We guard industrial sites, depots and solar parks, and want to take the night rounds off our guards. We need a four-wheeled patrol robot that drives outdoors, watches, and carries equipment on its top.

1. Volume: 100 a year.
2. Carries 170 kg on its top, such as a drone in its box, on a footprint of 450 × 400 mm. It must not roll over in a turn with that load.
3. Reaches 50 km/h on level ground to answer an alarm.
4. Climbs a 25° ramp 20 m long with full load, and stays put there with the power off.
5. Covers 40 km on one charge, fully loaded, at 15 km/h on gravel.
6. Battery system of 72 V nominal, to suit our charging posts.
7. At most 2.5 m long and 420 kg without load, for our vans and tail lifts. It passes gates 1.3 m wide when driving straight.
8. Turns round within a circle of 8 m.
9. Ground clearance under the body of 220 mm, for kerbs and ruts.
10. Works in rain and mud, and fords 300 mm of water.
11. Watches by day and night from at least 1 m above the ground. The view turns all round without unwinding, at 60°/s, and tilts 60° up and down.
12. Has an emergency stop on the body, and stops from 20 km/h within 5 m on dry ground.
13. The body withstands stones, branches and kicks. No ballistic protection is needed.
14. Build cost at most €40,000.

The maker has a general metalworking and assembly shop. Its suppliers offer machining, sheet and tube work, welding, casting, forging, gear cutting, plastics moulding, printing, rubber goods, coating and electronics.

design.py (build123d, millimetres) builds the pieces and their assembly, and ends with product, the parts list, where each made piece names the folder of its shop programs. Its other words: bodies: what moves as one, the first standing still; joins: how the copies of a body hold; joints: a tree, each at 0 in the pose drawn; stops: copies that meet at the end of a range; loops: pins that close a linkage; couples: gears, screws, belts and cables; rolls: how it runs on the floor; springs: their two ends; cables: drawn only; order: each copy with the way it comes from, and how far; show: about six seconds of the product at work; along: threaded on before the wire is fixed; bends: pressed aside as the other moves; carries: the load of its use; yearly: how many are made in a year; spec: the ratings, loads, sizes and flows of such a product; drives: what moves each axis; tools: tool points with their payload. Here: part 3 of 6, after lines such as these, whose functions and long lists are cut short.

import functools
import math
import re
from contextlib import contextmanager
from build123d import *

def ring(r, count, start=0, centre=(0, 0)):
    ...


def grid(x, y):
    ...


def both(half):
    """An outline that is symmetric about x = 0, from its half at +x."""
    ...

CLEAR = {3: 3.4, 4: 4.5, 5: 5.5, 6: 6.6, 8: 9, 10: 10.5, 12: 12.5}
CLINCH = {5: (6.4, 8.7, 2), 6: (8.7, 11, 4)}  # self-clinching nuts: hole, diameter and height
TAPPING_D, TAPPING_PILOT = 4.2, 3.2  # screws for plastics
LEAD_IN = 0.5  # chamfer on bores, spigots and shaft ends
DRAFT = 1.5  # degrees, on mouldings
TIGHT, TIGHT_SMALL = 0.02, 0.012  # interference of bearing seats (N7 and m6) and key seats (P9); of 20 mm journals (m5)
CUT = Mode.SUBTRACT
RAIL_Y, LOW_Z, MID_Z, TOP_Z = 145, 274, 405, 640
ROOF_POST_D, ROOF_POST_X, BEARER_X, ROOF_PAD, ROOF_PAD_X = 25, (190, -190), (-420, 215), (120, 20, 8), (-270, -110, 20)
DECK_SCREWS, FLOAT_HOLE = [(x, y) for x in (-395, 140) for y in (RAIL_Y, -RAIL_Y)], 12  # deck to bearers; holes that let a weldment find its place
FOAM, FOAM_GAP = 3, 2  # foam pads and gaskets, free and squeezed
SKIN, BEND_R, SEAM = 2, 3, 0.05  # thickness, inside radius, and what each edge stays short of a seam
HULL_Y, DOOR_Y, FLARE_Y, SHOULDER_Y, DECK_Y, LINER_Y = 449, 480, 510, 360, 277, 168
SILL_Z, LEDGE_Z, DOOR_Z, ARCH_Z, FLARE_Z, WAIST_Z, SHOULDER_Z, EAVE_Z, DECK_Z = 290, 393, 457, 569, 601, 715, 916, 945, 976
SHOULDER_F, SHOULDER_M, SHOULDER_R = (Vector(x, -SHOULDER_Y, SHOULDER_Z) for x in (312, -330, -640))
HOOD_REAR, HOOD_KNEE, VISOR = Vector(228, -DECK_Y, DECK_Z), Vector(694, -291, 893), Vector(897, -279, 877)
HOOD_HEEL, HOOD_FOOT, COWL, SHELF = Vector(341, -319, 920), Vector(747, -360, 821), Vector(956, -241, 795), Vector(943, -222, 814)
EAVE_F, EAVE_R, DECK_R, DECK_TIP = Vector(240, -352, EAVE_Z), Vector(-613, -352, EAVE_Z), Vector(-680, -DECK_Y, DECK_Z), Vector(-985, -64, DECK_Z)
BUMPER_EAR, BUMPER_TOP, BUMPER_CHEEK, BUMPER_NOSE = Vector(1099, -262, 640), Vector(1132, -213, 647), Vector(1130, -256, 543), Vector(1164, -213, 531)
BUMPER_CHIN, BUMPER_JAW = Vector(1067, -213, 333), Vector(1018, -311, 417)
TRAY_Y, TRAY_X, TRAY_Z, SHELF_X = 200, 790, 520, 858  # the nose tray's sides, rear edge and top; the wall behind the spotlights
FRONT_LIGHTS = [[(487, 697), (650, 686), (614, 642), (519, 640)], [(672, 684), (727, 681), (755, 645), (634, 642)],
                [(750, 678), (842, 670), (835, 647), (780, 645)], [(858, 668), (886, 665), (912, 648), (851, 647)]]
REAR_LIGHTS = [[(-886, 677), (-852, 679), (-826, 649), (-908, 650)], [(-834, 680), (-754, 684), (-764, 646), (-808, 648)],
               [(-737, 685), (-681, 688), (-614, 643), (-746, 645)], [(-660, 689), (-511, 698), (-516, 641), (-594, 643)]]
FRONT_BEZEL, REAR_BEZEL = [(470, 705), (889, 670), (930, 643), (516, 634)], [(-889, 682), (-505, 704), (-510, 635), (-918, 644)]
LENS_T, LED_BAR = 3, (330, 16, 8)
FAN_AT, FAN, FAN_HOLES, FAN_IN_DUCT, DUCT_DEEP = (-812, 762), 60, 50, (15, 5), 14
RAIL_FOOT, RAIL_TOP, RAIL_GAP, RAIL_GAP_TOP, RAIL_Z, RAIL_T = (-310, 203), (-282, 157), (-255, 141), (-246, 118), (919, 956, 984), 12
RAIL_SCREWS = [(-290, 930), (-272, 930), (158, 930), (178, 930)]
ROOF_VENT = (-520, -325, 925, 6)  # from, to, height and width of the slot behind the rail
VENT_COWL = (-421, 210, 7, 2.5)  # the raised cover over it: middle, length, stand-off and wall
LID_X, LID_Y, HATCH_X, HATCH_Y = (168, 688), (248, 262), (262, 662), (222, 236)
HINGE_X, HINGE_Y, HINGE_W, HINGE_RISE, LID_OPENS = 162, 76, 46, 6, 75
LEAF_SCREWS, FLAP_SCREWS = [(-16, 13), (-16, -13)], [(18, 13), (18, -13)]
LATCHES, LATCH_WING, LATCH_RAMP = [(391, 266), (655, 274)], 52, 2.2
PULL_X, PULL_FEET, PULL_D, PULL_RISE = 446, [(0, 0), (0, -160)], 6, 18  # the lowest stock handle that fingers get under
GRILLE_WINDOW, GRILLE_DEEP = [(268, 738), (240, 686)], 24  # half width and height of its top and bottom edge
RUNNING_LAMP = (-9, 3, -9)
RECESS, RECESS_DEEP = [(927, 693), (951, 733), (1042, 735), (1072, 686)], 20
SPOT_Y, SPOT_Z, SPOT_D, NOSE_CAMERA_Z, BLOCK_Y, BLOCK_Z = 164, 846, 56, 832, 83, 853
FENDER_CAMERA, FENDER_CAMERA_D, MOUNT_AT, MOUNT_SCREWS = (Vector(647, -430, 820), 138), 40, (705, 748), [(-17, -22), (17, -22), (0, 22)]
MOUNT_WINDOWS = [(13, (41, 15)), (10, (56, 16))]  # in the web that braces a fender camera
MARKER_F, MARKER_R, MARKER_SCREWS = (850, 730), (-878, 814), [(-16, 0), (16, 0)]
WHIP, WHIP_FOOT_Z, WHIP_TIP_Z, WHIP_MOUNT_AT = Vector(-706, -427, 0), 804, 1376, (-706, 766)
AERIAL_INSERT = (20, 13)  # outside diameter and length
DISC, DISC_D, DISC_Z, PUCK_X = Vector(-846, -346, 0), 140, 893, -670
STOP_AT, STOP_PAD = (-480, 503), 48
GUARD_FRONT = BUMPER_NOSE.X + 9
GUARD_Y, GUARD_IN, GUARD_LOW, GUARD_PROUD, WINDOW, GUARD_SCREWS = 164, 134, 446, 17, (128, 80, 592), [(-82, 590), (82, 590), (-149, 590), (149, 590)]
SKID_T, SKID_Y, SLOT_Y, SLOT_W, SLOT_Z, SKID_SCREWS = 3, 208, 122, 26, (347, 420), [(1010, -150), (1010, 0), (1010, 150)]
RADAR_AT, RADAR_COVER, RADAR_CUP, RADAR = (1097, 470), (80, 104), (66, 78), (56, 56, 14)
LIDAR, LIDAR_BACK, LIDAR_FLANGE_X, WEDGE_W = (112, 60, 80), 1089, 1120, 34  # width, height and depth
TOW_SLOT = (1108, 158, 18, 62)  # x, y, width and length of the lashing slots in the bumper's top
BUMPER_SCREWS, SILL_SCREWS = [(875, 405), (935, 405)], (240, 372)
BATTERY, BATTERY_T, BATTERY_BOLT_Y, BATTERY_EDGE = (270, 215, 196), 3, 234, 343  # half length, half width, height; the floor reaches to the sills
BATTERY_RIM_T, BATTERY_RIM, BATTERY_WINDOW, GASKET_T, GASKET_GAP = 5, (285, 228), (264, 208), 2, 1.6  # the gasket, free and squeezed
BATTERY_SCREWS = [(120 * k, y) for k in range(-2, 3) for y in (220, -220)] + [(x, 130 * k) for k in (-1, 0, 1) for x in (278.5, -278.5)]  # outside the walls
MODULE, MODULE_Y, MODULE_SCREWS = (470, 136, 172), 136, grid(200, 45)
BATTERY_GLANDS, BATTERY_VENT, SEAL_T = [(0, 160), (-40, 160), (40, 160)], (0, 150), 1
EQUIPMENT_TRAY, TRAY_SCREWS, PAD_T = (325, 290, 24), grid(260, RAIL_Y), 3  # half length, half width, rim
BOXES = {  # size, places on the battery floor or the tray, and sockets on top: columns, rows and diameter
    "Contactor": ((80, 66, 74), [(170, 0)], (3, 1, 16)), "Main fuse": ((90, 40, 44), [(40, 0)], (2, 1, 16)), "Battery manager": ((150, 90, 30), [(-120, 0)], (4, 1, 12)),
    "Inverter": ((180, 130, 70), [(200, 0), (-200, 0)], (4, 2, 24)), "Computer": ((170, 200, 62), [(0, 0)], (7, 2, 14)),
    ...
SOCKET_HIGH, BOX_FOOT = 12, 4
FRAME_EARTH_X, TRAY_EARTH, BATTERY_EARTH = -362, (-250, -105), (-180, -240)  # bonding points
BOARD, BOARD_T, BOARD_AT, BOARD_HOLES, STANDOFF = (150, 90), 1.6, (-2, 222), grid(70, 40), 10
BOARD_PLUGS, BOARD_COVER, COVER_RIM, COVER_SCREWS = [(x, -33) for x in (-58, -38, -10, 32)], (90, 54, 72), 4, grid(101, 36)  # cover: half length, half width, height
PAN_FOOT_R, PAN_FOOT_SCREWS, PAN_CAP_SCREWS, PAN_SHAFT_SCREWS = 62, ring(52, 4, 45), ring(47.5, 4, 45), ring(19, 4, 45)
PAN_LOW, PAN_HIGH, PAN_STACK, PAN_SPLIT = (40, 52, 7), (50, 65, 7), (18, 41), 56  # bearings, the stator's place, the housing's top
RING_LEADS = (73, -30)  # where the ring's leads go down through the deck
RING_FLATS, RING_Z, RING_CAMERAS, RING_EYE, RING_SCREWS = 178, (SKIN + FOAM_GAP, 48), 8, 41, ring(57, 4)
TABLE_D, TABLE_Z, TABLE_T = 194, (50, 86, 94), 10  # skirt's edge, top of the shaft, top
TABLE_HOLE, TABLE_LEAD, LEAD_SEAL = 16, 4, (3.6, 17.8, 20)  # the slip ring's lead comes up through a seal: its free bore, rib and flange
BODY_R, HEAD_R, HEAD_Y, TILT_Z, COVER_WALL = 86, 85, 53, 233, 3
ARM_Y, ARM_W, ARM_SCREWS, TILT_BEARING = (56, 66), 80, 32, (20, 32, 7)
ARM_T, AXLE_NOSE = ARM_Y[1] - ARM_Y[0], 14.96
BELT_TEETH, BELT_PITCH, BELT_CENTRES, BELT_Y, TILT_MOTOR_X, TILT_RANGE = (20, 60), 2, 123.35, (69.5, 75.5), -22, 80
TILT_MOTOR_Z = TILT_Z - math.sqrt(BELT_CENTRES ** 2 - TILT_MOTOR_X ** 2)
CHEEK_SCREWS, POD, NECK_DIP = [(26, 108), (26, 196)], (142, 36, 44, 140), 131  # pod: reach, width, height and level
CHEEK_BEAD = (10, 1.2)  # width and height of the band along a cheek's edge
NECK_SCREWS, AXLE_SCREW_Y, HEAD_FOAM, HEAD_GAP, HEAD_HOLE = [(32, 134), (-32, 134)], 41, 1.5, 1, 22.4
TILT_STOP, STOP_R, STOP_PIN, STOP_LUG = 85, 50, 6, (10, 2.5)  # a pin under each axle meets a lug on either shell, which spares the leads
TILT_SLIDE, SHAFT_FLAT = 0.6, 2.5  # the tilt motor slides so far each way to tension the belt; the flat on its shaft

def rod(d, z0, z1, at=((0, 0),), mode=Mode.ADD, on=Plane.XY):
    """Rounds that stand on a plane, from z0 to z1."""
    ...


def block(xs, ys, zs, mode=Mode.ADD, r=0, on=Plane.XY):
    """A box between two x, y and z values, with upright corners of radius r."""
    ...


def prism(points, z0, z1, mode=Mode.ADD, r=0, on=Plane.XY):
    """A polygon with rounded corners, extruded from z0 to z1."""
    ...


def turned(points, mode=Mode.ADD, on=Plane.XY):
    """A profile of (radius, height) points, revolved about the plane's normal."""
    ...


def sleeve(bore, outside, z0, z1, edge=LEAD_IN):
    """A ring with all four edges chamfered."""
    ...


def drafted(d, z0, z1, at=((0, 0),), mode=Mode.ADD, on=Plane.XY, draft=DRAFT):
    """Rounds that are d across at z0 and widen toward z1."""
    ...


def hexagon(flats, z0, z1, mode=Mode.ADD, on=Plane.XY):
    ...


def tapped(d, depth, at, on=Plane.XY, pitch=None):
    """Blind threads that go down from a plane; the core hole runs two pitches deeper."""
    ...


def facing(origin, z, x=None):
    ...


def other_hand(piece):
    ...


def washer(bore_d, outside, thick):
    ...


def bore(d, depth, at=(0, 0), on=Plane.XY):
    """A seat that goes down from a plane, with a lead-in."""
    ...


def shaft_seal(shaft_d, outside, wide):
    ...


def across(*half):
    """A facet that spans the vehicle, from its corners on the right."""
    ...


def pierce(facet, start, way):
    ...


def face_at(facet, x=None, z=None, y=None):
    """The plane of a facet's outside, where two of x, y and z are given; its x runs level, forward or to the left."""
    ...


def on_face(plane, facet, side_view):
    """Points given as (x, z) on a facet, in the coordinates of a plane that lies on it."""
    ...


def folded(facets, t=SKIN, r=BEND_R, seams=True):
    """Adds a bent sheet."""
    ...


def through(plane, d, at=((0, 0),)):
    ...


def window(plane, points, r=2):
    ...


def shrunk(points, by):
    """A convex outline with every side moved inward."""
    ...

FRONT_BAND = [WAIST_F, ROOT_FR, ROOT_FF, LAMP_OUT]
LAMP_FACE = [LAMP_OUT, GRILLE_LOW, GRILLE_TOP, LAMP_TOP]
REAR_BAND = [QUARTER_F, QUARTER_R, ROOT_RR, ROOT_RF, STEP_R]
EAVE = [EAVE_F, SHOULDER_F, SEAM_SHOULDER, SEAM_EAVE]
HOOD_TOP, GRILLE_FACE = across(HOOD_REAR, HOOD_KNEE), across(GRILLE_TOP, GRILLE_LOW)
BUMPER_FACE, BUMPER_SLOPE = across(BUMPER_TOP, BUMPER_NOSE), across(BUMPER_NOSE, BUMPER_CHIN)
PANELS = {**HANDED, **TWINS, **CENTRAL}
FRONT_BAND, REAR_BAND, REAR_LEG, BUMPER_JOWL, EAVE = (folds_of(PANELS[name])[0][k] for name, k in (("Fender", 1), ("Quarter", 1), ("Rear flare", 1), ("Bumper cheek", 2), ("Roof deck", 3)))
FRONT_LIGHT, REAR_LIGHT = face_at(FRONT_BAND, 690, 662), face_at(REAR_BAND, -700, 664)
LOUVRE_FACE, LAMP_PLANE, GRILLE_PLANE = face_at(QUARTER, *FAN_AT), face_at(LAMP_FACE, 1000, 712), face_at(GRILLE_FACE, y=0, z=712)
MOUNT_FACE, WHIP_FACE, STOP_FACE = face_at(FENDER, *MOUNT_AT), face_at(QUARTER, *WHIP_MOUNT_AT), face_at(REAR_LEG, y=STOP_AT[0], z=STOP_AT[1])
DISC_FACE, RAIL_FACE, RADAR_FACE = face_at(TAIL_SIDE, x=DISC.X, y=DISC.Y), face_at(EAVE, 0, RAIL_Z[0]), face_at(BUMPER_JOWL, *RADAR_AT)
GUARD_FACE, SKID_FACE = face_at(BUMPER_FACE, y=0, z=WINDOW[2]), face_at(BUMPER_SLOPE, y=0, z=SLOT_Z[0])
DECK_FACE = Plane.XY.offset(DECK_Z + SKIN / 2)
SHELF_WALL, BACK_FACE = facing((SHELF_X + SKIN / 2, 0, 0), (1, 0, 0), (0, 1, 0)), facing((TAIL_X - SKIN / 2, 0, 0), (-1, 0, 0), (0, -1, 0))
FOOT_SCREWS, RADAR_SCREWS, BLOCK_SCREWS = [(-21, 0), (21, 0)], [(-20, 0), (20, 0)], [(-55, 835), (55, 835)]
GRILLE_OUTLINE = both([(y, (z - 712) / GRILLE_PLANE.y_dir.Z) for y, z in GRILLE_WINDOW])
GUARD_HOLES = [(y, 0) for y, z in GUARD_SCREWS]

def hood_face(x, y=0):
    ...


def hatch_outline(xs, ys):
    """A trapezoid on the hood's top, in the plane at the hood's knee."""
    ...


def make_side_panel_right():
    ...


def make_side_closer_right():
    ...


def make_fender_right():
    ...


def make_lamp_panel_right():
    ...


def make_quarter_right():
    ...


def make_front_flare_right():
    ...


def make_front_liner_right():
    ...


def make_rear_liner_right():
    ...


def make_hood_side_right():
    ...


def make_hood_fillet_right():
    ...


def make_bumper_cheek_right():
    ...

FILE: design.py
def make_lamp_shelf():
    with BuildPart() as panel:
        folded(PANELS["Lamp shelf"])
        through(SHELF_WALL, 12.5, [(SPOT_Y, SPOT_Z), (-SPOT_Y, SPOT_Z)])
        through(SHELF_WALL, CLEAR[4], BLOCK_SCREWS)
        through(SHELF_WALL, 10, [(0, NOSE_CAMERA_Z)])
    return panel.part


def skid_slots():
    return [[(y + dy, (z - SLOT_Z[0]) / SKID_FACE.y_dir.Z) for dy, z in ((-SLOT_W / 2, SLOT_Z[0]), (SLOT_W / 2, SLOT_Z[0]), (SLOT_W / 2, SLOT_Z[1]), (-SLOT_W / 2, SLOT_Z[1]))] for y in (-SLOT_Y, 0, SLOT_Y)]


def make_bumper():
    with BuildPart() as panel:
        folded(PANELS["Bumper"])
        window(GUARD_FACE, grid(WINDOW[0] / 2 - 4, WINDOW[1] / 2 - 6), 4)
        through(GUARD_FACE, CLEAR[4], GUARD_HOLES)
        for outline in skid_slots():
            window(SKID_FACE, outline, 4)
        x, y, wide, long = TOW_SLOT
        for side in (y, -y):
            window(face_at(PANELS["Bumper"][1], x=x, y=side), grid(long / 2, wide / 2), 4)
    return panel.part


def make_nose_tray():
    with BuildPart() as panel:
        folded(PANELS["Nose tray"])
        rod(FLOAT_HOLE, -TRAY_Y - 2, TRAY_Y + 2, BUMPER_SCREWS, CUT, Plane.XZ)
        rod(CLINCH[6][0], BUMPER_CHIN.Z - 2, BUMPER_CHIN.Z + 2, SKID_SCREWS, CUT)
    return panel.part


def make_skid_plate():
    under = BUMPER_CHIN.Z - (SKIN + SKID_T) / 2
    plane = SKID_FACE.offset(SKID_T / 2 + 0.4)
    corner = lambda y, z: plane.from_local_coords((-y, (z - plane.origin.Z) / plane.y_dir.Z))
    notch = [corner(GUARD_Y + 22, 520), corner(100, GUARD_LOW - 12)]
    with BuildPart() as plate:
        folded([across(*reversed(notch), corner(SKID_Y, 520), corner(SKID_Y, under)), across(corner(SKID_Y, under), Vector(SKID_SCREWS[0][0] - 30, -SKID_Y, under))], SKID_T, SKID_T + 1, False)
        for outline in skid_slots():
            prism(outline, -1, SKID_T + 1, CUT, 4, SKID_FACE)
        rod(CLEAR[6], under - 2, under + 2, SKID_SCREWS, CUT)
    return plate.part


def make_roof_rail():
    (a, b), (c, d), (e, f), (g, h), (low, gap, top) = RAIL_FOOT, RAIL_TOP, RAIL_GAP, RAIL_GAP_TOP, RAIL_Z
    with BuildPart() as rail:
        prism(on_face(RAIL_FACE, EAVE, [(a, low), (e, low), (g, gap), (h, gap), (f, low), (b, low), (d, top), (c, top)]), 0, RAIL_T, r=3)
        rod(5, 0, RAIL_T, on_face(RAIL_FACE, EAVE, RAIL_SCREWS), CUT)
    return rail.part


EAVE_SECTION = [(p.Y, p.Z) for p in (SHOULDER_F, EAVE_F, HOOD_REAR)] + [(0, SHOULDER_Z)]
COWL_LIP = ROOF_VENT[2] - ROOF_VENT[3] / 2


def cowl_shell(inset, mode=Mode.ADD):
    _, long, proud, _ = VENT_COWL
    with BuildPart(mode=Mode.PRIVATE) as shell:
        prism(shrunk(EAVE_SECTION, inset - SKIN / 2 - proud), -long, long, r=4 - inset, on=Plane.YZ)
        with BuildSketch(Plane.XY.offset(COWL_LIP)) as plan:
            with Locations((0, -DECK_Y - proud - 2 * inset)):
                Rectangle(long - 2 * inset, HULL_Y - DECK_Y, align=(Align.CENTER, Align.MAX))
        extrude(plan.sketch, amount=DECK_Z + SKIN / 2 - inset - COWL_LIP, taper=DRAFT, mode=Mode.INTERSECT)
    add(shell.part, mode=mode)


def make_vent_cowl():
    """Lies over the right eave and is open downward, so that rain stays out of the slot."""
    _, long, _, wall = VENT_COWL
    with BuildPart() as cowl:
        cowl_shell(0)
        cowl_shell(wall, CUT)
        prism(shrunk(EAVE_SECTION, -SKIN / 2), -long, long, CUT, on=Plane.YZ)
    return cowl.part


def lid_facets():
    lift = SKIN / 2 + FOAM_GAP + SKIN / 2
    slope = [p + hood_face(HOOD_KNEE.X).z_dir * lift for p in HOOD_TOP]
    knee, tip = pierce(slope, Vector(0, -LID_Y[0], DECK_Z + lift), Vector(1, 0, 0)), pierce(slope, Vector(LID_X[1], -LID_Y[1], 0), Vector(0, 0, 1))
    return [across(knee, tip), across(Vector(LID_X[0], -LID_Y[0], DECK_Z + lift), knee)]


def make_hood_lid():
    with BuildPart() as lid:
        folded(lid_facets(), seams=False)
        through(DECK_FACE.offset(FOAM_GAP + SKIN), CLEAR[4], [(HINGE_X + dx, y + dy) for y in (HINGE_Y, -HINGE_Y) for dx, dy in FLAP_SCREWS])
        through(hood_face(PULL_X).offset(FOAM_GAP + SKIN), CLEAR[3], PULL_FEET)
    return lid.part


def make_lid_gasket():
    outline = hatch_outline(HATCH_X, HATCH_Y)
    with BuildPart() as gasket:
        prism(shrunk(outline, -14), 0, FOAM, r=34)
        prism(shrunk(outline, -4), 0, FOAM, CUT, 24)
    return gasket.part


def make_lid_pull():
    end, top = PULL_FEET[1][1], PULL_RISE - PULL_D / 2
    with BuildPart() as pull:
        with BuildLine(Plane.YZ) as path:
            FilletPolyline((0, 0), (0, top), (end, top), (end, 0), radius=8)
        with BuildSketch():
            Circle(PULL_D / 2)
        sweep(path=path.wire())
        tapped(3, 6, PULL_FEET, facing((0, 0, 0), (0, 0, -1), (-1, 0, 0)))
    return pull.part


def light_bezel(plane, facet, outline, panes):
    with BuildPart() as bezel:
        prism(on_face(plane, facet, outline), 0, SKIN, r=2)
        for pane in panes:
            prism(on_face(plane, facet, pane), 0, SKIN, CUT, 2)
    return bezel.part


def light_lens(plane, facet, outline):
    with BuildPart() as lens:
        prism(shrunk(on_face(plane, facet, outline), 2), 0, LENS_T, r=2)
    return lens.part


def make_front_light_bezel():
    return light_bezel(FRONT_LIGHT, FRONT_BAND, FRONT_BEZEL, FRONT_LIGHTS)


def make_rear_light_bezel():
    return light_bezel(REAR_LIGHT, REAR_BAND, REAR_BEZEL, REAR_LIGHTS)


def make_front_light_lens():
    return light_lens(FRONT_LIGHT, FRONT_BAND, FRONT_BEZEL)


def make_rear_light_lens():
    return light_lens(REAR_LIGHT, REAR_BAND, REAR_BEZEL)


def make_grille():
    """A tray behind the nose panel: a slat across it, with an air slot above and below."""
    (top_y, top), (low_y, low) = GRILLE_OUTLINE[:2]
    with BuildPart() as grille:
        prism(shrunk(GRILLE_OUTLINE, -4), -GRILLE_DEEP, 0, r=5)
        prism(GRILLE_OUTLINE, 4 - GRILLE_DEEP, 0, CUT, 4)
        block((-low_y + 4, low_y - 4), (low + 17, low + 39), (4 - GRILLE_DEEP, -7), r=4)
        for y in (top - 6, low + 6):
            block((-low_y + 12, low_y - 12), (y - 4, y + 4), (-GRILLE_DEEP, 0), CUT, 3.5)
    return grille.part


def make_corner_recess_right():
    """The four-sided lamp pocket, with three slanted ribs and a seat for the running lamp."""
    outline = on_face(LAMP_PLANE, LAMP_FACE, RECESS)
    with BuildPart() as recess:
        for wall, mode in ((4, Mode.ADD), (0, CUT)):
            with BuildSketch() as mouth:
                Polygon(*shrunk(outline, -wall), align=None)
            with BuildSketch(Plane.XY.offset(3 - RECESS_DEEP - 0.75 * wall)) as floor:
                Polygon(*shrunk(outline, 10 - wall), align=None)
            loft([mouth.sketch, floor.sketch], mode=mode)
        with BuildPart():
            for x in (-32, 14, 42):
                prism([(x - 15, 25), (x - 12, 25), (x + 18, -25), (x + 15, -25)], 2 - RECESS_DEEP, -9)
            prism(shrunk(outline, 5), -RECESS_DEEP, 0, Mode.INTERSECT)
        rod(20, 2 - RECESS_DEEP, RUNNING_LAMP[2], [RUNNING_LAMP[:2]])
        rod(12.3, -RECESS_DEEP, 0, [RUNNING_LAMP[:2]], CUT)
    return recess.part


def make_camera_block():
    slope = (COWL.X - SHELF.X) / (SHELF.Z - COWL.Z)
    low, wall = SHELF.Z + SKIN / 2, SHELF_X + SKIN / 2
    front = lambda z: SHELF.X - slope * (z - low)
    with BuildPart() as part:
        prism([(wall, low + 4), (wall + 4, low), (front(low), low), (front(BLOCK_Z), BLOCK_Z), (wall, BLOCK_Z + 14)], -BLOCK_Y, BLOCK_Y, on=Plane.XZ)
        with BuildPart(mode=CUT):  # hollow from below, beside the camera and the screws
            prism([(wall + 3, low), (front(low) - 3, low), (front(BLOCK_Z) - 2, BLOCK_Z - 2.5), (wall + 3, BLOCK_Z + 11)], 2.5 - BLOCK_Y, BLOCK_Y - 2.5, on=Plane.XZ)
            rod(29, 0, 200, [(0, NOSE_CAMERA_Z)], CUT, SHELF_WALL)
            rod(11, 0, 16, BLOCK_SCREWS, CUT, SHELF_WALL)
        rod(24, 30, 200, [(0, NOSE_CAMERA_Z)], CUT, SHELF_WALL)
        rod(16, 0, 30, [(0, NOSE_CAMERA_Z)], CUT, SHELF_WALL)
        rod(TAPPING_PILOT, 0, 13, BLOCK_SCREWS, CUT, SHELF_WALL)
    return part.part

def make_bumper_guard():
    """The U-shaped frame on the bumper, round the block that carries the lidar window."""
    top, nose, low = (pierce(f, Vector(0, 0, z), Vector(1, 0, 0)) for f, z in ((BUMPER_FACE, BUMPER_TOP.Z), (BUMPER_FACE, BUMPER_NOSE.Z), (BUMPER_SLOPE, GUARD_LOW - 6)))
    face = [[p + plane.z_dir * (SKIN / 2) for p in facet] for facet, plane in ((BUMPER_FACE, GUARD_FACE), (BUMPER_SLOPE, SKID_FACE))]
    at = lambda k, z: (pierce(face[k], Vector(0, 0, z), Vector(1, 0, 0)).X + 0.3 * k, z)
    back = [at(0, top.Z), at(0, nose.Z), at(1, nose.Z - 2), at(1, low.Z)]
    wide, high, mid = WINDOW
    front = GUARD_FRONT
    outer, inner, middle = map(both, ([(GUARD_Y, top.Z), (GUARD_Y, nose.Z + 4), (88, GUARD_LOW)], [(GUARD_IN, top.Z), (GUARD_IN, nose.Z + 12), (66, GUARD_LOW + 24)],
                                      [(94, top.Z), (GUARD_IN + 2, nose.Z + 10), (68, GUARD_LOW + 22)]))
    with BuildPart() as guard:
        prism([*back, (low.X + GUARD_PROUD + 4, low.Z), (nose.X + GUARD_PROUD + 1, nose.Z + 10), (top.X + GUARD_PROUD, top.Z)], -GUARD_Y, GUARD_Y, on=Plane.XZ)
        prism(outer, 1000, 1300, Mode.INTERSECT, on=Plane.YZ)
        prism(inner, 1000, 1300, CUT, on=Plane.YZ)
        with BuildPart():
            prism([back[0], back[1], back[2], at(1, GUARD_LOW + 22), (at(1, GUARD_LOW + 22)[0] + 4, GUARD_LOW + 22), (front, nose.Z + 8), (front, top.Z - 3)], -GUARD_Y, GUARD_Y, on=Plane.XZ)
            prism(middle, 1000, 1300, Mode.INTERSECT, on=Plane.YZ)
        with BuildSketch(Plane.YZ.offset(1000)) as hollows:  # open to the back, with walls of 2.5
            Polygon(*shrunk(outer, 2.5), align=None)
            Polygon(*shrunk(inner, -2.5), align=None, mode=CUT)
            Polygon(*shrunk(both([(100, top.Z - 10), *middle[1:3]]), 2.5), align=None)
            with Locations((0, mid)):
                Rectangle(wide + 2, high + 2, mode=CUT)
            with Locations(*GUARD_SCREWS):
                Rectangle(12, 22, mode=CUT)
        with BuildPart(mode=CUT):
            add(guard.part.moved(Pos(X=-3)))
            extrude(hollows.sketch, amount=300, dir=(1, 0, 0), mode=Mode.INTERSECT)
        block((-wide / 2 + 4, wide / 2 - 4), (mid - high / 2 + 4, mid + high / 2 - 4), (1000, 1300), CUT, 3, Plane.YZ)
        block((-wide / 2, wide / 2), (mid - high / 2, mid + high / 2), (front - 2, 1300), CUT, 4, Plane.YZ)
        for y in range(-64, 65, 32):
            block((front - 18, front), (y - 12, y + 12), (top.Z - 10, top.Z), CUT)
        rod(TAPPING_PILOT, -1, 12, GUARD_HOLES, CUT, GUARD_FACE)
    return guard.part


def make_lidar_window():
    with BuildPart() as pane:
        prism(grid(WINDOW[0] / 2 - 0.3, WINDOW[1] / 2 - 0.3), 0, LENS_T, r=4)
    return pane.part


def make_camera_mount_right():
    tail, long = FENDER_CAMERA
    axis = facing(tail + (long / 2 + 4, 0, 0), (1, 0, 0), (0, 1, 0))
    with BuildPart() as mount:
        with BuildSketch(MOUNT_FACE.offset(2)) as foot:
            RectangleRounded(34, 40, 6)
        with BuildSketch(Plane(axis.origin + (0, 0, -14))) as neck:
            RectangleRounded(26, 24, 6)
        loft([foot.sketch, neck.sketch])
        prism(both([(27, -32), (20, 66)]), 0, 5, r=4, on=MOUNT_FACE)
        block((-24, 24), (-29, -16), (0, 13), r=3, on=MOUNT_FACE)
        rod(11, 0, 13, MOUNT_SCREWS[2:], on=MOUNT_FACE)
        web = facing(MOUNT_FACE.origin, MOUNT_FACE.x_dir, MOUNT_FACE.y_dir)
        prism([(12, 3), (65, 3), (62, 34), (40, 36)], 8, 14, on=web)
        for d, at in MOUNT_WINDOWS:
            rod(d, 8, 14, [at], CUT, web)
        rod(FENDER_CAMERA_D + 9, -14, 14, on=axis)
        rod(FENDER_CAMERA_D + 0.3, -30, 30, mode=CUT, on=axis)
        rod(10, 0, (axis.origin - MOUNT_FACE.origin).length, mode=CUT, on=facing(MOUNT_FACE.origin, axis.origin - MOUNT_FACE.origin))
        rod(11, -4, 4, mode=CUT, on=MOUNT_FACE)
        rod(TAPPING_PILOT, 0, 11.5, MOUNT_SCREWS, CUT, MOUNT_FACE)
    return mount.part


def aerial_foot(face, at, top, d):
    """A wedge that stands an aerial upright on a sloping facet."""
    head = Plane((at.X, at.Y, top))
    with BuildPart() as foot:
        rod(d, -70, 0, on=head)
        block((-60, 60), (-90, 90), (-80, 0), CUT, on=face)
        prism(grid(28, 13), 0, 5, r=8, on=face)
        rod(11, 0, 13, FOOT_SCREWS, on=face)
        rod(AERIAL_INSERT[0] + 0.3, -AERIAL_INSERT[1], 0, mode=CUT, on=head)
        rod(10, -90, 0, mode=CUT, on=head)
        rod(TAPPING_PILOT, 0, 11.5, FOOT_SCREWS, CUT, face)
    return foot.part


def make_whip_foot_right():
    return aerial_foot(WHIP_FACE, WHIP, WHIP_FOOT_Z, 26)


def make_disc_foot():
    return aerial_foot(DISC_FACE, DISC, DISC_Z - 10, 30)


def make_stop_pad():
    with BuildPart() as pad:
        prism(grid(STOP_PAD / 2, STOP_PAD / 2), 0, SKIN, r=3)
        rod(16.3, 0, SKIN, mode=CUT)  # for a 16 mm stop button
    return pad.part


FAN_SCREWS = [(FAN_IN_DUCT[0] + x, FAN_IN_DUCT[1] + x) for x in (FAN_HOLES / 2, -FAN_HOLES / 2)]


def make_fan_duct_left():
    outline = [(-68, -31), (70, -31), (70, 42), (-30, 42), (-68, 12)]
    with BuildPart() as duct:
        prism(outline, 0, DUCT_DEEP, r=4)
        prism(shrunk(outline, 4), 0, DUCT_DEEP - 4, CUT, 2)
        rod(10, 2, DUCT_DEEP, FAN_SCREWS)
        rod(FAN - 3, 0, DUCT_DEEP, [FAN_IN_DUCT], CUT)
        rod(TAPPING_PILOT, 2, DUCT_DEEP, FAN_SCREWS, CUT)
    return duct.part


def make_fan_duct_right():
    return other_hand(make_fan_duct_left())


def make_side_panel_left():
    return other_hand(make_side_panel_right())


def make_side_closer_left():
    return other_hand(make_side_closer_right())


def make_fender_left():
    return other_hand(make_fender_right())


def make_lamp_panel_left():
    return other_hand(make_lamp_panel_right())


def make_quarter_left():
    return other_hand(make_quarter_right())


def make_front_flare_left():
    return other_hand(make_front_flare_right())


def make_front_liner_left():
    return other_hand(make_front_liner_right())


def make_rear_liner_left():
    return other_hand(make_rear_liner_right())


def make_hood_side_left():
    return other_hand(make_hood_side_right())


def make_hood_fillet_left():
    return other_hand(make_hood_fillet_right())


def make_bumper_cheek_left():
    return other_hand(make_bumper_cheek_right())


def make_corner_recess_left():
    return other_hand(make_corner_recess_right())


def make_camera_mount_left():
    return other_hand(make_camera_mount_right())


def make_whip_foot_left():
    return other_hand(make_whip_foot_right())


# ---- Fittings on the hull


def make_hinge_leaf():
    """The origin is on the pin, which lies along y."""
    with BuildPart() as leaf:
        block((-24, -2), (-HINGE_W / 2, HINGE_W / 2), (-HINGE_RISE, -2), r=2)
        rod(9, -HINGE_W / 2, HINGE_W / 2, on=Plane.XZ)
        block((-5, 5), (-10, 10), (-7, 7), CUT)
        rod(4, -10, 10, on=Plane.XZ)
        rod(4, -HINGE_RISE, -2, LEAF_SCREWS, CUT)
    return leaf.part


def make_hinge_flap():
    low = FOAM_GAP + SKIN - HINGE_RISE
    with BuildPart() as flap:
        block((6, 26), (-HINGE_W / 2, HINGE_W / 2), (low, low + 4), r=2)
        block((0, 8), (-9.9, 9.9), (low, low + 4))
        rod(9, -9.9, 9.9, on=Plane.XZ)
        rod(4.06, -10, 10, mode=CUT, on=Plane.XZ)
        rod(4, low, low + 4, FLAP_SCREWS, CUT)
    return flap.part


def make_low_head_screw():
    with BuildPart() as screw:
        turned([(0, -6), (1.5, -6), (2, -5.5), (2, 0), (4, 0), (4, 1.5), (0, 1.5)])
        hexagon(2, 0.2, 1.5, CUT)
    return screw.part


def make_latch_post():
    top = FOAM_GAP + SKIN
    with BuildPart() as post:
        turned([(0, 0), (6.5, 0), (6.5, top), (4, top), (4, top + 7.1), (6, top + 7.1), (6, top + 9.5), (4, top + 11), (0, top + 11)])
        tapped(4, 8, [(0, 0)], facing((0, 0, 0), (0, 0, -1)))
    return post.part


def make_latch_wing():
    top, end = FOAM_GAP + SKIN, LATCH_WING / 2
    with BuildPart() as wing:
        prism(both([(end, top), (end, top + 3), (8, top + 7)]), -6.5, 6.5, on=Plane.XZ)
        for s in (1, -1):  # ramps that draw the lid down on its gasket, whichever way the wing is turned
            for x0, x1 in ((8, end), (-end, -8)):
                prism([(s * 2, top), (s * 6.5, top), (s * 6.5, top + LATCH_RAMP)], x0, x1, CUT, on=Plane.YZ)
        rod(8.06, top, top + 8, mode=CUT)
    return wing.part


def make_led_bar():
    with BuildPart() as bar:
        prism(grid(LED_BAR[0] / 2, LED_BAR[1] / 2), 0, LED_BAR[2], r=3)
    return bar.part


def make_running_lamp():
    with BuildPart() as lamp:
        turned([(0, -16), (6, -16), (6, 0), (9, 0), (9, 2), (6, 5), (0, 6)])
    return lamp.part


def make_panel_nut():
    with BuildPart() as part:
        hexagon(17, 0, 4)
        rod(12, 0, 4, mode=CUT)
    return part.part


def grommet(hole, bore_d, flange):
    a, b, c = bore_d / 2, hole / 2, flange / 2
    with BuildPart() as part:
        turned([(a, 1.5), (c, 1.5), (c, 0), (b, 0), (b, -SKIN), (c, -SKIN), (c, -SKIN - 1.5), (a, -SKIN - 1.5)])
    return part.part


def make_grommet():
    return grommet(10, 6.6, 14)


def make_loom_grommet():
    return grommet(50, 44, 56)


def make_spotlight():
    r = SPOT_D / 2
    with BuildPart() as lamp:
        turned([(0, -10), (6, -10), (6, 0), (r - 8, 0), (r - 3, 10), (r - 3, 40), (r, 43), (r, 62), (r - 3, 62), (r - 3, 58), (0, 58)])
    return lamp.part


def make_spotlight_lens():
    with BuildPart() as lens:
        turned([(0, 0), (SPOT_D / 2 - 3, 0), (SPOT_D / 2 - 3, 2), (14, 4), (0, 5)])
    return lens.part


def make_nose_camera():
    with BuildPart() as camera:
        turned([(0, 0), (11.9, 0), (11.9, 62), (8, 64), (8, 78), (5.5, 78), (5, 77), (0, 77)])
    return camera.part


def make_fender_camera():
    r, long = FENDER_CAMERA_D / 2, FENDER_CAMERA[1]
    with BuildPart() as camera:
        turned([(0, 0), (r - 3, 0), (r, 3), (r, long / 2 + 18), (r + 2, long / 2 + 18), (r + 2, long - 2), (r, long), (11, long), (11, long - 3), (0, long - 3)])
    return camera.part


def make_fender_camera_lens():
    with BuildPart() as lens:
        turned([(0, 0), (11, 0), (11, 2), (6, 4), (0, 4.5)])
    return lens.part


def make_marker_base():
    with BuildPart() as base:
        block((-32, 42), (-17, 17), (0, 8), r=4)
        rod(4, 0, 7, MARKER_SCREWS, CUT)
    return base.part


def make_marker_lens():
    with BuildPart() as lens:
        block((-29, 27), (-14, 14), (0, 13), r=7)
        fillet(lens.edges().group_by(Axis.Z)[-1], 6)
    return lens.part


def make_aerial_insert():
    with BuildPart() as insert:
        sleeve(16, AERIAL_INSERT[0], -AERIAL_INSERT[1], 0, 0.3)
    return insert.part


def make_whip_base():
    with BuildPart() as base:
        turned([(0, -12), (8, -12), (8, 0), (11, 0), (13, 4), (13, 58), (11, 62), (0, 62)])
    return base.part


def make_whip():
    top = WHIP_TIP_Z - WHIP_FOOT_Z
    with BuildPart() as whip:
        turned([(0, 62), (11, 62), (11, 100), (8, 112), (7, top - 4), (4, top), (0, top)])
    return whip.part


def make_disc_aerial():
    with BuildPart() as aerial:
        turned([(0, -12), (8, -12), (8, 0), (16, 0), (24, 8), (DISC_D / 2, 14), (DISC_D / 2, 26), (DISC_D / 2 - 10, 32), (0, 36)])
    return aerial.part


def make_puck_aerial():
    with BuildPart() as aerial:
        turned([(0, -10), (6, -10), (6, 0), (42, 0), (42, 6), (38, 10), (0, 11)])
    return aerial.part


RADAR_DIP = math.asin(-RADAR_FACE.z_dir.Z)  # the cheek looks down by this much; the radar in its pod looks level
RADAR_SEAT = Plane(Pos(Z=1 - RADAR[2] * math.cos(RADAR_DIP) - RADAR[1] / 2 * math.sin(RADAR_DIP)) * Rot(X=-math.degrees(RADAR_DIP)))


def make_radar_pod():
    """A cup with an upright floor; its rim is the surround of the cover."""
    with BuildPart() as pod:
        prism(grid(RADAR_COVER[0] / 2 + 3, RADAR_COVER[1] / 2 + 3), 0, COVER_WALL, r=5)
        for wall, mode in ((0, Mode.ADD), (COVER_WALL, CUT)):
            with BuildPart(mode=mode):
                prism(grid(RADAR_CUP[0] / 2 - wall, RADAR_CUP[1] / 2 - wall), -60, COVER_WALL, r=5 - wall)
                block((-80, 80), (-80, 80), (-80, wall - COVER_WALL), CUT, on=RADAR_SEAT)
        rod(CLEAR[4], -COVER_WALL, 0, RADAR_SCREWS, CUT, RADAR_SEAT)
        rod(22, -COVER_WALL, 0, mode=CUT, on=RADAR_SEAT)
    return pod.part


def make_radar_cover():
    with BuildPart() as cover:
        prism(grid(RADAR_COVER[0] / 2, RADAR_COVER[1] / 2), 0, LENS_T, r=3)
    return cover.part


def make_corner_radar():
    with BuildPart() as radar:
        prism(grid(RADAR[0] / 2, RADAR[1] / 2), 0, RADAR[2], r=4)
        rod(12, -8, 0)
        rod(4, 0, 8, RADAR_SCREWS, CUT)
    return radar.part


WEDGE_SCREWS = [(0, 22), (0, -22)]


def make_lidar_wedge():
    """Two of these stand the lidar level behind the leaning bumper. The origin is on its flange."""
    screw = Plane(Pos(-LIDAR_FLANGE_X, 0, -WINDOW[2]) * GUARD_FACE.offset(-SKIN).location)
    with BuildPart() as wedge:
        block((0, 50), (-WEDGE_W / 2, WEDGE_W / 2), (-30, 30))
        block((-60, 60), (-60, 60), (0, 60), CUT, on=screw)
        rod(CLEAR[4], -60, 0, mode=CUT, on=screw)
        rod(10, -60, -3, mode=CUT, on=screw)
        rod(TAPPING_PILOT, 0, 14, WEDGE_SCREWS, CUT, Plane.YZ)
    return wedge.part


LIDAR_SCREWS = [(y + dy, dz) for y, z in GUARD_HOLES[:2] for dy, dz in WEDGE_SCREWS]


def make_lidar():
    """Its nose reaches through the bumper, to just behind the window."""
    (wide, high, deep), back = LIDAR, LIDAR_BACK - LIDAR_FLANGE_X
    with BuildPart() as lidar:
        prism(grid(92, high / 2), -3, 0, r=4)
        prism(grid(wide / 2, high / 2), back, back + deep, r=6)
        rod(CLEAR[4], -3, 0, LIDAR_SCREWS, CUT)
    return lidar.part


def panel_unit(d, collar, rise, deep):
    """A unit with a collar in front of a panel and a threaded body behind it."""
    with BuildPart() as unit:
        turned([(0, -deep), (d / 2, -deep), (d / 2, 0), (collar / 2, 0), (collar / 2, rise - 1), (collar / 2 - 1, rise), (0, rise)])
    return unit.part


def ring_nut(d, outside):
    with BuildPart() as part:
        sleeve(d, outside, 0, 4, 0.2)
    return part.part


def make_stop_switch():
    return panel_unit(16, 20, 5, 19)


def make_stop_mushroom():
    with BuildPart() as head:
        rod(13, 5, 13)
        rod(30, 13, 24)
        fillet(head.edges().group_by(Axis.Z)[-1], 7)
    return head.part


def make_stop_nut():
    return ring_nut(16, 22)


def make_charge_socket():
    return panel_unit(40, 56, 11, 50)


def make_charge_socket_nut():
    return ring_nut(40, 52)


def make_service_switch():
    return panel_unit(22, 44, 11, 60)


def make_service_switch_nut():
    return ring_nut(22, 30)


def make_key_switch():
    return panel_unit(22, 30, 12, 45)


def make_reset_button():
    return panel_unit(22, 30, 8, 45)


def make_switch_nut():
    return ring_nut(22, 30)


def make_fan():
    with BuildPart() as fan:
        prism(grid(FAN / 2, FAN / 2), 0, 15, r=4)
        rod(FAN - 3, 0, 12, mode=CUT)
        for c, s in ring(1, 4, 45):
            prism([(12 * c, 12 * s), (26 * c + 5 * s, 26 * s - 5 * c), (26 * c - 5 * s, 26 * s + 5 * c)], 12, 15, CUT)
        rod(24, 2, 12)
        rod(CLEAR[4], 0, 15, grid(FAN_HOLES / 2, FAN_HOLES / 2), CUT)
    return fan.part


# ---- Battery and electronics


def make_battery_tray():
    (long, wide, high), t = BATTERY, BATTERY_T
    floor = [(x, y, t / 2) for x, y in grid(long, BATTERY_EDGE)]
    with BuildPart() as tray:
        folded([floor, *[[(x, y, z) for y, z in ((wide - t, t / 2), (-wide + t, t / 2), (-wide + t, high), (wide - t, high))] for x in (long, -long)]], t, t + 1, False)
        rod(CLEAR[8], 0, t, BATTERY_BOLTS, CUT)
        rod(CLEAR[6], 0, t, FLOOR_SCREWS, CUT)
        rod(6, 0, t, [BATTERY_EARTH], CUT)
        rod(12.5, long - t, long + t, [BATTERY_VENT], CUT, Plane.YZ)
        rod(25.5, -long - t, -long + t, BATTERY_GLANDS, CUT, Plane.YZ)
    return tray.part


def make_battery_side():
    long, wide, high = BATTERY
    with BuildPart() as side:
        block((-long - BATTERY_T / 2, long + BATTERY_T / 2), (BATTERY_T, high), (0, BATTERY_T))
    return side.part


def battery_top(thick, hole, window=True):
    """The rim that is welded round the top of the box, its gasket, or the cover."""
    with BuildPart() as top:
        prism(grid(*BATTERY_RIM), 0, thick, r=5)
        if window:
            prism(grid(*BATTERY_WINDOW), 0, thick, CUT, 8)
        rod(hole, 0, thick, BATTERY_SCREWS, CUT)
    return top.part


def make_battery_rim():
    return battery_top(BATTERY_RIM_T, 4)


def make_battery_gasket():
    return battery_top(GASKET_T, CLEAR[4])


def make_battery_cover():
    return battery_top(BATTERY_T, CLEAR[4], window=False)


BATTERY_BOLTS = [(x, y) for x in (SILL_SCREWS[0], 0, -SILL_SCREWS[0]) for y in (BATTERY_BOLT_Y, -BATTERY_BOLT_Y)]
IN_BATTERY, ON_TRAY = list(BOXES)[:3], list(BOXES)[3:]


def box_screws(name):
    long, wide, high = BOXES[name][0]
    inset = 12 if name in IN_BATTERY else 6.5
    return [(long / 2 - inset, wide / 2 - inset), (inset - long / 2, inset - wide / 2)]


def box_sockets(name):
    (long, wide, high), places, (columns, rows, d) = BOXES[name]
    return [((long - d - 12) * (k / (columns - 1) - 0.5), wide * 0.4 * (row - (rows - 1) / 2)) for row in range(rows) for k in range(columns)]


def box_holes(names):
    return [(x + dx, y + dy) for name in names for x, y in BOXES[name][1] for dx, dy in box_screws(name)]


FLOOR_SCREWS = [(x, y + side) for x, y in MODULE_SCREWS for side in (MODULE_Y, -MODULE_Y)] + box_holes(IN_BATTERY)
TRAY_NUTS = box_holes(ON_TRAY) + [(BOARD_AT[0] + x, BOARD_AT[1] + y) for x, y in COVER_SCREWS]


def make_bonded_seal_ring():
    return washer(8.25, 11, SEAL_T)


def make_bonded_seal_lip():
    with BuildPart() as lip:
        turned([(3.35, 0.3), (3.55, -0.15), (3.75, -0.15), (4.12, 0), (4.12, SEAL_T), (3.75, SEAL_T + 0.15), (3.55, SEAL_T + 0.15), (3.35, SEAL_T - 0.3)])
    return lip.part


def make_battery_vent():
    return panel_unit(12, 17, 6, 10)


def make_battery_module():
    long, wide, high = MODULE
    with BuildPart() as module:
        prism(grid(long / 2, wide / 2), 0, high - 10, r=3)
        with Locations((0, 0, high - 10)):
            with GridLocations(72, 80, 6, 2):
                Box(58, 22, 8, align=(Align.CENTER, Align.CENTER, Align.MIN))  # links between the twelve cells
        tapped(6, 14, MODULE_SCREWS, facing((0, 0, 0), (0, 0, -1), (1, 0, 0)))
    return module.part


def make_battery_connector():
    return panel_unit(25, 33, 12, 12)


def make_battery_gland_nut():
    return ring_nut(25, 33)


def equipment(name, fins=0):
    long, wide, high = BOXES[name][0]
    with BuildPart() as box:
        prism(grid(long / 2, wide / 2), 0, high, r=4)
        if fins:
            with Locations((0, 0, high)):
                with GridLocations(0, (wide - 16) / fins, 1, fins):
                    Box(long, (wide - 16) / fins - 3, high / 2, mode=CUT)
        rod(BOXES[name][2][2], high / 2, high + SOCKET_HIGH, box_sockets(name))
        if name in IN_BATTERY:
            rod(6, 0, 14, box_screws(name), CUT)
        else:
            for x, y in box_screws(name):
                block((x - 6.5, x + 6.5), (y - 6.5, y + 6.5), (BOX_FOOT, high), CUT)
            rod(CLEAR[5], 0, BOX_FOOT, box_screws(name), CUT)
    return box.part


def make_contactor():
    return equipment("Contactor")


def make_main_fuse():
    return equipment("Main fuse")


def make_battery_manager():
    return equipment("Battery manager")


def make_inverter():
    return equipment("Inverter", 9)


def make_computer():
    return equipment("Computer", 14)


def make_radio():
    return equipment("Radio", 6)


def make_inertial_unit():
    return equipment("Inertial unit")


def make_converter_24_v():
    return equipment("Converter 24 V", 7)


def make_converter_12_v():
    return equipment("Converter 12 V", 7)


def make_steering_drive():
    return equipment("Steering drive", 6)


def make_brake_actuator():
    return equipment("Brake actuator")


def make_power_box():
    return equipment("Power box")


def make_back_up_battery():
    return equipment("Back-up battery")


def make_safety_relay():
    return equipment("Safety relay")


def make_equipment_tray():
    (long, wide, rim), t = EQUIPMENT_TRAY, BATTERY_T
    with BuildPart() as tray:
        folded([[(x, y, t / 2) for x, y in grid(long, wide)], *[[(long, y, t / 2), (-long, y, t / 2), (-long, y, -rim), (long, y, -rim)] for y in (wide, -wide)]], t, t + 1, False)
        rod(CLEAR[5], 0, t, TRAY_SCREWS, CUT)
        rod(CLINCH[5][0], 0, t, [*TRAY_NUTS, TRAY_EARTH], CUT)
        rod(ROOF_POST_D + 3, 0, t, grid(ROOF_POST_X[0], RAIL_Y), CUT)
        rod(4.2, 0, t, [(BOARD_AT[0] + x, BOARD_AT[1] + y) for x, y in BOARD_HOLES], CUT)  # for M3 standoffs
    return tray.part


def make_tray_pad():
    with BuildPart() as pad:
        prism(grid(20, 12), 0, PAD_T, r=3)
        rod(10.5, 0, PAD_T, mode=CUT)
    return pad.part


def make_standoff():
    with BuildPart() as part:
        sleeve(3, 4.2, 0, STANDOFF, 0.1)
    return part.part


def make_controller_cover():
    """Its feet stand on the tray, and leave the rim room for the squeezed gasket."""
    long, wide, high = BOARD_COVER
    with BuildPart() as cover:
        prism(grid(long, wide), FOAM_GAP, high, r=6)
        prism(grid(long + COVER_RIM, wide + COVER_RIM), FOAM_GAP, FOAM_GAP + 6, r=10)
        for x, y in COVER_SCREWS:
            block((x - 6, x + 6), (y - 8, y + 8), (0, BOX_FOOT), r=2)
            block((math.copysign(long, x), x), (y - 8, y + 8), (FOAM_GAP, BOX_FOOT))
        prism(grid(long - COVER_WALL, wide - COVER_WALL), 0, high - COVER_WALL, CUT, 3)
        rod(CLEAR[5], 0, BOX_FOOT, COVER_SCREWS, CUT)
        rod(32.5, 0, high, mode=CUT)
    return cover.part


def make_controller_gasket():
    long, wide, high = BOARD_COVER
    with BuildPart() as gasket:
        prism(grid(long + COVER_RIM, wide + COVER_RIM), 0, FOAM, r=10)
        prism(grid(long - COVER_WALL, wide - COVER_WALL), 0, FOAM, CUT, 3)
    return gasket.part


def make_controller_socket():
    return panel_unit(32, 42, 12, 12)


def make_controller_socket_nut():
    return ring_nut(32, 42)


def make_controller_board():
    with BuildPart() as board:
        prism(grid(BOARD[0] / 2, BOARD[1] / 2), 0, BOARD_T)
        rod(3.2, 0, BOARD_T, BOARD_HOLES, CUT)
    return board.part


# ---- Turret


def make_pan_housing():
    seat_z, (stack, stack_top), r, ledge = 3, PAN_STACK, (PAN_LOW[1] - TIGHT) / 2, RING_Z[1] - COVER_WALL
    with BuildPart() as housing:
        turned([(23.5, 0), (PAN_FOOT_R - 0.5, 0), (PAN_FOOT_R, 0.5), (PAN_FOOT_R, ledge), (52, ledge), (52, PAN_SPLIT), (43.5, PAN_SPLIT), (43, PAN_SPLIT - 0.5), (43, stack_top + 2), (42.53, stack_top + 1), (42.53, stack), (41, stack),
                (41, 11), (26.5, 11), (r, 10.5), (r, seat_z), (23.5, seat_z)])
        tapped(6, 14, PAN_FOOT_SCREWS, facing((0, 0, 0), (0, 0, -1), (1, 0, 0)))
        tapped(4, 9, RING_SCREWS, Plane.XY.offset(ledge))
        tapped(4, 10, PAN_CAP_SCREWS, Plane.XY.offset(PAN_SPLIT))
        tapped(4, 7, SLIP_RING_SCREWS, facing((0, 0, 0), (0, 0, -1), (1, 0, 0)))
        rod(7, 0, 11, [(0, 33)], CUT)  # for the motor's lead
    return housing.part


SLIP_RING_SCREWS = [(32, 0), (-32, 0)]
READER_SCREWS = [(41, -8), (41, 8)]


def make_pan_cap():
    r = (PAN_HIGH[1] - TIGHT) / 2
    with BuildPart() as part:
        turned([(33, 51), (42.5, 51), (42.98, 51.5), (42.98, PAN_SPLIT), (52, PAN_SPLIT), (52, 66), (31.5, 66), (31, 65.5), (31, 61), (29.5, 61), (29.5, 59), (r, 59), (r, 51.5)])
        rod(CLEAR[4], PAN_SPLIT, 66, PAN_CAP_SCREWS, CUT)
        tapped(3, 6, READER_SCREWS, Plane.XY.offset(66))
    return part.part


def make_pan_shaft():
    top, low, high = TABLE_Z[1], (PAN_LOW[0] + TIGHT) / 2, (PAN_HIGH[0] + TIGHT) / 2
    with BuildPart() as shaft:
        turned([(13.5, 3), (19.5, 3), (low, 3.5), (low, 10), (21.7, 10), (21.7, 15), (24.5, 15), (25.48, 16), (25.48, 43), (27, 43), (27, 52), (high, 52), (high, 59), (24.98, 60), (24.98, top - 1), (24, top),
                (13.5, top), (13, top - 0.5), (13, 3.5)])
        tapped(4, 10, PAN_SHAFT_SCREWS, Plane.XY.offset(top))
    return shaft.part


def make_pan_stator():
    with BuildPart() as stator:
        sleeve(63, 85, 0, 23, 0.2)
        sleeve(65.6, 80.6, -5.5, 28.5, 1.5)  # end windings
    return stator.part


def make_pan_rotor():
    with BuildPart() as rotor:
        sleeve(51, 61.8, -2, 25, 0.3)
    return rotor.part


def make_pan_seal():
    return shaft_seal(50, 62, 5)


def make_pan_encoder_ring():
    with BuildPart() as part:
        sleeve(50, 68, 0, 6, 0.3)
    return part.part


def make_encoder_reader():
    with BuildPart() as reader:
        block((-6.5, 6), (-12, 12), (0, 7), r=1)
        rod(CLEAR[3], 0, 7, [(0, y) for x, y in READER_SCREWS], CUT)
    return reader.part


def make_slip_ring():
    with BuildPart() as body:
        prism([(37, -6), (37, 6), (0, 17), (-37, 6), (-37, -6), (0, -17)], -3, 0, r=3)
        rod(22, -10, 30)
        turned([(0, 12), (7.1, 12), (7.1, 20.2), (5.05, 20.2), (5.05, 30), (0, 30)], CUT)
        rod(CLEAR[4], -3, 0, SLIP_RING_SCREWS, CUT)
    return body.part


def make_slip_ring_rotor():
    with BuildPart() as rotor:
        turned([(0, 12.1), (7, 12.1), (7, 20.1), (5, 20.1), (5, 31), (12.95, 31), (12.95, 38.5), (12.5, 39), (0, 39)])
    return rotor.part


def ring_faces():
    return [facing((c * RING_FLATS / 2, s * RING_FLATS / 2, sum(RING_Z) / 2), (c, s, 0), (-s, c, 0)) for c, s in ring(1, RING_CAMERAS)]


def octagon(flats):
    return ring(flats / 2 / math.cos(math.pi / RING_CAMERAS), RING_CAMERAS, 180 / RING_CAMERAS)


def make_ring_gasket():
    with BuildPart() as gasket:
        prism(octagon(RING_FLATS), 0, FOAM, r=8)
        prism(octagon(RING_FLATS - 14), 0, FOAM, CUT, 4)
    return gasket.part


def make_sensor_ring():
    with BuildPart() as part:
        prism(octagon(RING_FLATS), *RING_Z, r=8)
        prism(octagon(RING_FLATS - 10), RING_Z[0], RING_Z[1] - COVER_WALL, CUT, 4)
        rod(CLEAR[4], *RING_Z, RING_SCREWS, CUT)
        rod(105, *RING_Z, mode=CUT)
        rod(7, *RING_Z, [RING_LEADS], CUT)
        for face in ring_faces():
            rod(28.2, -6, 0, mode=CUT, on=face)
        with Locations((0, 0, sum(RING_Z) / 2)):
            with PolarLocations(math.hypot(*octagon(RING_FLATS)[0]), RING_CAMERAS, 180 / RING_CAMERAS):
                Box(5, 9, RING_Z[1] - RING_Z[0], mode=CUT)
    return part.part


def make_ring_camera():
    with BuildPart() as camera:
        turned([(0, -20), (14, -20), (14, 0), (RING_EYE / 2, 0), (RING_EYE / 2, 2), (RING_EYE / 2 - 3, 3), (RING_EYE / 2 - 4, 2), (0, 2)])
    return camera.part


TABLE_ARM_HOLES = grid(ARM_SCREWS, sum(ARM_Y) / 2)
DRIVE_SCREWS = [(42, 22), (42, -22)]


def make_turntable():
    (edge, hub, top), r, low = TABLE_Z, TABLE_D / 2, TABLE_Z[2] - TABLE_T
    with BuildPart() as table:
        turned([(TABLE_HOLE / 2, hub), (25, hub), (25, low + LEAD_IN), (25 + LEAD_IN, low), (r - 4, low), (r - 4, edge), (r - 3, edge), (r, edge + 4), (r, top - 6), (r - 6, top), (TABLE_HOLE / 2, top)])
        rod(CLEAR[4], low, top, PAN_SHAFT_SCREWS, CUT)
        rod(CLEAR[5], low, top, TABLE_ARM_HOLES, CUT)
        rod(3, low, top, DRIVE_SCREWS, CUT)
    return table.part


def make_lead_seal():
    """Keeps the rain that runs down between head and cheeks out of the pan shaft."""
    (bore_r, rib, flange), r, foot = (d / 2 for d in LEAD_SEAL), TABLE_HOLE / 2, TABLE_Z[1] - TABLE_Z[2]
    with BuildPart() as seal:
        turned([(bore_r, foot), (r - LEAD_IN, foot), (rib, foot + 3), (rib, foot + 4), (r, foot + 6), (r, 0), (flange, 0), (flange, 1.5), (bore_r, 1.5)])
    return seal.part


TILT_MOTOR_SCREWS = ring(11, 2, 0, (TILT_MOTOR_X, TILT_MOTOR_Z))
TILT_READER = [(x, TILT_Z + 23) for x in (-8, 8)]


def make_yoke_arm():
    """Lies flat: y is the turret's height, z points outward."""
    thick, r, taper = ARM_T, 32, 60
    tangent = math.degrees(math.acos(r / math.hypot(taper, ARM_W / 2)) - math.atan2(taper, ARM_W / 2))
    with BuildPart() as arm:
        prism(both([(ARM_W / 2, TABLE_Z[2]), (ARM_W / 2, TILT_Z - taper), *ring(r, 1, tangent, (0, TILT_Z))]), 0, thick)
        rod(2 * r, 0, thick, [(0, TILT_Z)])
        rod(27, 0, thick, [(0, TILT_Z)], CUT)
        bore(TILT_BEARING[1] - TIGHT, TILT_BEARING[2], (0, TILT_Z), Plane.XY.offset(thick))
        rod(13.8 + 2 * TILT_SLIDE, 0, thick, [(TILT_MOTOR_X, TILT_MOTOR_Z)], CUT)
        rod(3 + 2 * TILT_SLIDE, 0, thick, TILT_MOTOR_SCREWS, CUT)
        rod(CLEAR[4], 0, thick, NECK_SCREWS, CUT)
        rod(8.5, thick - 4, thick, NECK_SCREWS, CUT)
        rod(4, 0, thick, CHEEK_SCREWS, CUT)
        rod(3, 0, thick, TILT_READER, CUT)
        rod(STOP_PIN, 0, thick, [(0, TILT_Z - STOP_R)], CUT)
        tapped(5, 12, [(x, 0) for x in (ARM_SCREWS, -ARM_SCREWS)], facing((0, TABLE_Z[2], thick / 2), (0, -1, 0), (1, 0, 0)))
    return arm.part


def make_tilt_axle():
    face, spigot, journal, nose = ARM_Y[1], 17.96 / 2, (TILT_BEARING[0] + TIGHT_SMALL) / 2, AXLE_NOSE / 2  # tight in its bearing; it slides into cradle and pulley
    with BuildPart() as axle:
        turned([(5, 34), (8.5, 34), (spigot, 35), (spigot, 48), (9.5, 48), (journal, 49), (journal, face), (11.7, face), (11.7, face + 2), (nose, face + 2), (nose, face + 10.5), (7, face + 11), (5, face + 11)])
        rod(3, 0, 10, [(0, AXLE_SCREW_Y)], CUT, Plane.YZ)
    return axle.part

def make_tilt_motor():
    with BuildPart() as motor:
        turned([(0, -78), (12, -78), (13, -76), (13, -36), (14, -36), (14, 0), (6.9, 0), (6.9, 2), (3.05, 2), (3.05, -5), (5.1, -5), (5.1, -10.2), (0, -10.2)])
        tapped(3, 5, ring(11, 2, 0))
    return motor.part


def make_tilt_motor_shaft():
    with BuildPart() as shaft:
        turned([(0, -10.1), (5, -10.1), (5, -5.1), (3, -5.1), (3, 21), (0, 21)])
        block((SHAFT_FLAT, 4), (-3, 3), (8, 21), CUT)
    return shaft.part


def pulley_r(teeth):
    return teeth * BELT_PITCH / 2 / math.pi - 0.25


def pulley_screws(count):
    """Where the set screws of a pulley lie: z points away from its axis."""
    return [facing((0, 0, sum(BELT_Y) / 2), (c, s, 0)) for c, s in ring(1, 4)[:count]]


def pulley(teeth, bore_d, screw_d, count):
    r, (a, b) = pulley_r(teeth), (BELT_Y[0] - 0.5, BELT_Y[1] + 0.5)
    with BuildPart() as part:
        turned([(bore_d / 2, a - 1), (r + 1.8, a - 1), (r + 1.8, a), (r, a), (r, b), (r + 1.8, b), (r + 1.8, b + 1), (bore_d / 2, b + 1)])
        for plane in pulley_screws(count):
            rod(screw_d, 0, r + 1, mode=CUT, on=plane)
    return part.part


def make_motor_pulley():
    return pulley(BELT_TEETH[0], 6.02, 3, 1)


def make_axle_pulley():
    return pulley(BELT_TEETH[1], 15, 4, 2)


def make_tilt_belt():
    """From the small pulley at the origin to the large one on +x."""
    with BuildPart() as belt:
        with BuildSketch(Plane.XY.offset(BELT_Y[0])):
            for grow, mode in ((1, Mode.ADD), (0, CUT)):
                small, large = (pulley_r(teeth) + grow for teeth in BELT_TEETH)
                s = (large - small) / BELT_CENTRES
                Circle(small, mode=mode)
                with Locations((BELT_CENTRES, 0)):
                    Circle(large, mode=mode)
                Polygon(*[(x - r * s, k * r * math.sqrt(1 - s * s)) for x, r, k in ((0, small, -1), (BELT_CENTRES, large, -1), (BELT_CENTRES, large, 1), (0, small, 1))], align=None, mode=mode)
        extrude(amount=BELT_Y[1] - BELT_Y[0])
    return belt.part


def make_tilt_encoder_ring():
    with BuildPart() as part:
        sleeve(15.06, 32, 0, 5, 0.3)
    return part.part


def make_turret_drive():
    with BuildPart() as drive:
        block((-20, 20), (-26, 26), (0, 3), r=2)
        block((-20, 20), (-18, 18), (0, 20), r=2)
        rod(CLEAR[3], 0, 3, [(0, y) for x, y in DRIVE_SCREWS], CUT)
    return drive.part


def domed(r, z0, mode=Mode.ADD):
    with BuildSketch(Plane.XZ) as profile:
        with BuildLine():
            Polyline((0, TILT_Z + r), (0, z0), (r, z0), (r, TILT_Z))
            CenterArc((0, TILT_Z), r, 0, 90)
        make_face()
    revolve(profile.sketch, Axis.Z, mode=mode)


POD_SCREWS = [(0, POD[3] + z) for z in (9, -9)]


def make_turret_cheek():
    """The cover on -y."""
    foot, edge = TABLE_Z[2], ARM_Y[0] - 1
    with BuildPart() as cheek:
        domed(BODY_R + CHEEK_BEAD[1], foot)
        block((-100, 100), (-edge - CHEEK_BEAD[0], 0), (0, 400), Mode.INTERSECT)
        domed(BODY_R, foot)
        domed(BODY_R - COVER_WALL, foot - 1, CUT)
        with BuildPart():
            drafted(13, ARM_Y[1], BODY_R, CHEEK_SCREWS, on=Plane.XZ)
            domed(BODY_R - 1, foot, Mode.INTERSECT)
        prism([(-edge, foot), (-edge, 400), (-edge - 40, 400), (-edge - 40, foot + 40 * math.tan(math.radians(DRAFT)))], -100, 100, Mode.INTERSECT, on=Plane.YZ)
        drafted(8, ARM_Y[1] + COVER_WALL, BODY_R, CHEEK_SCREWS, CUT, Plane.XZ)
        rod(CLEAR[4], 0, 100, CHEEK_SCREWS + POD_SCREWS, CUT, Plane.XZ)
    return cheek.part
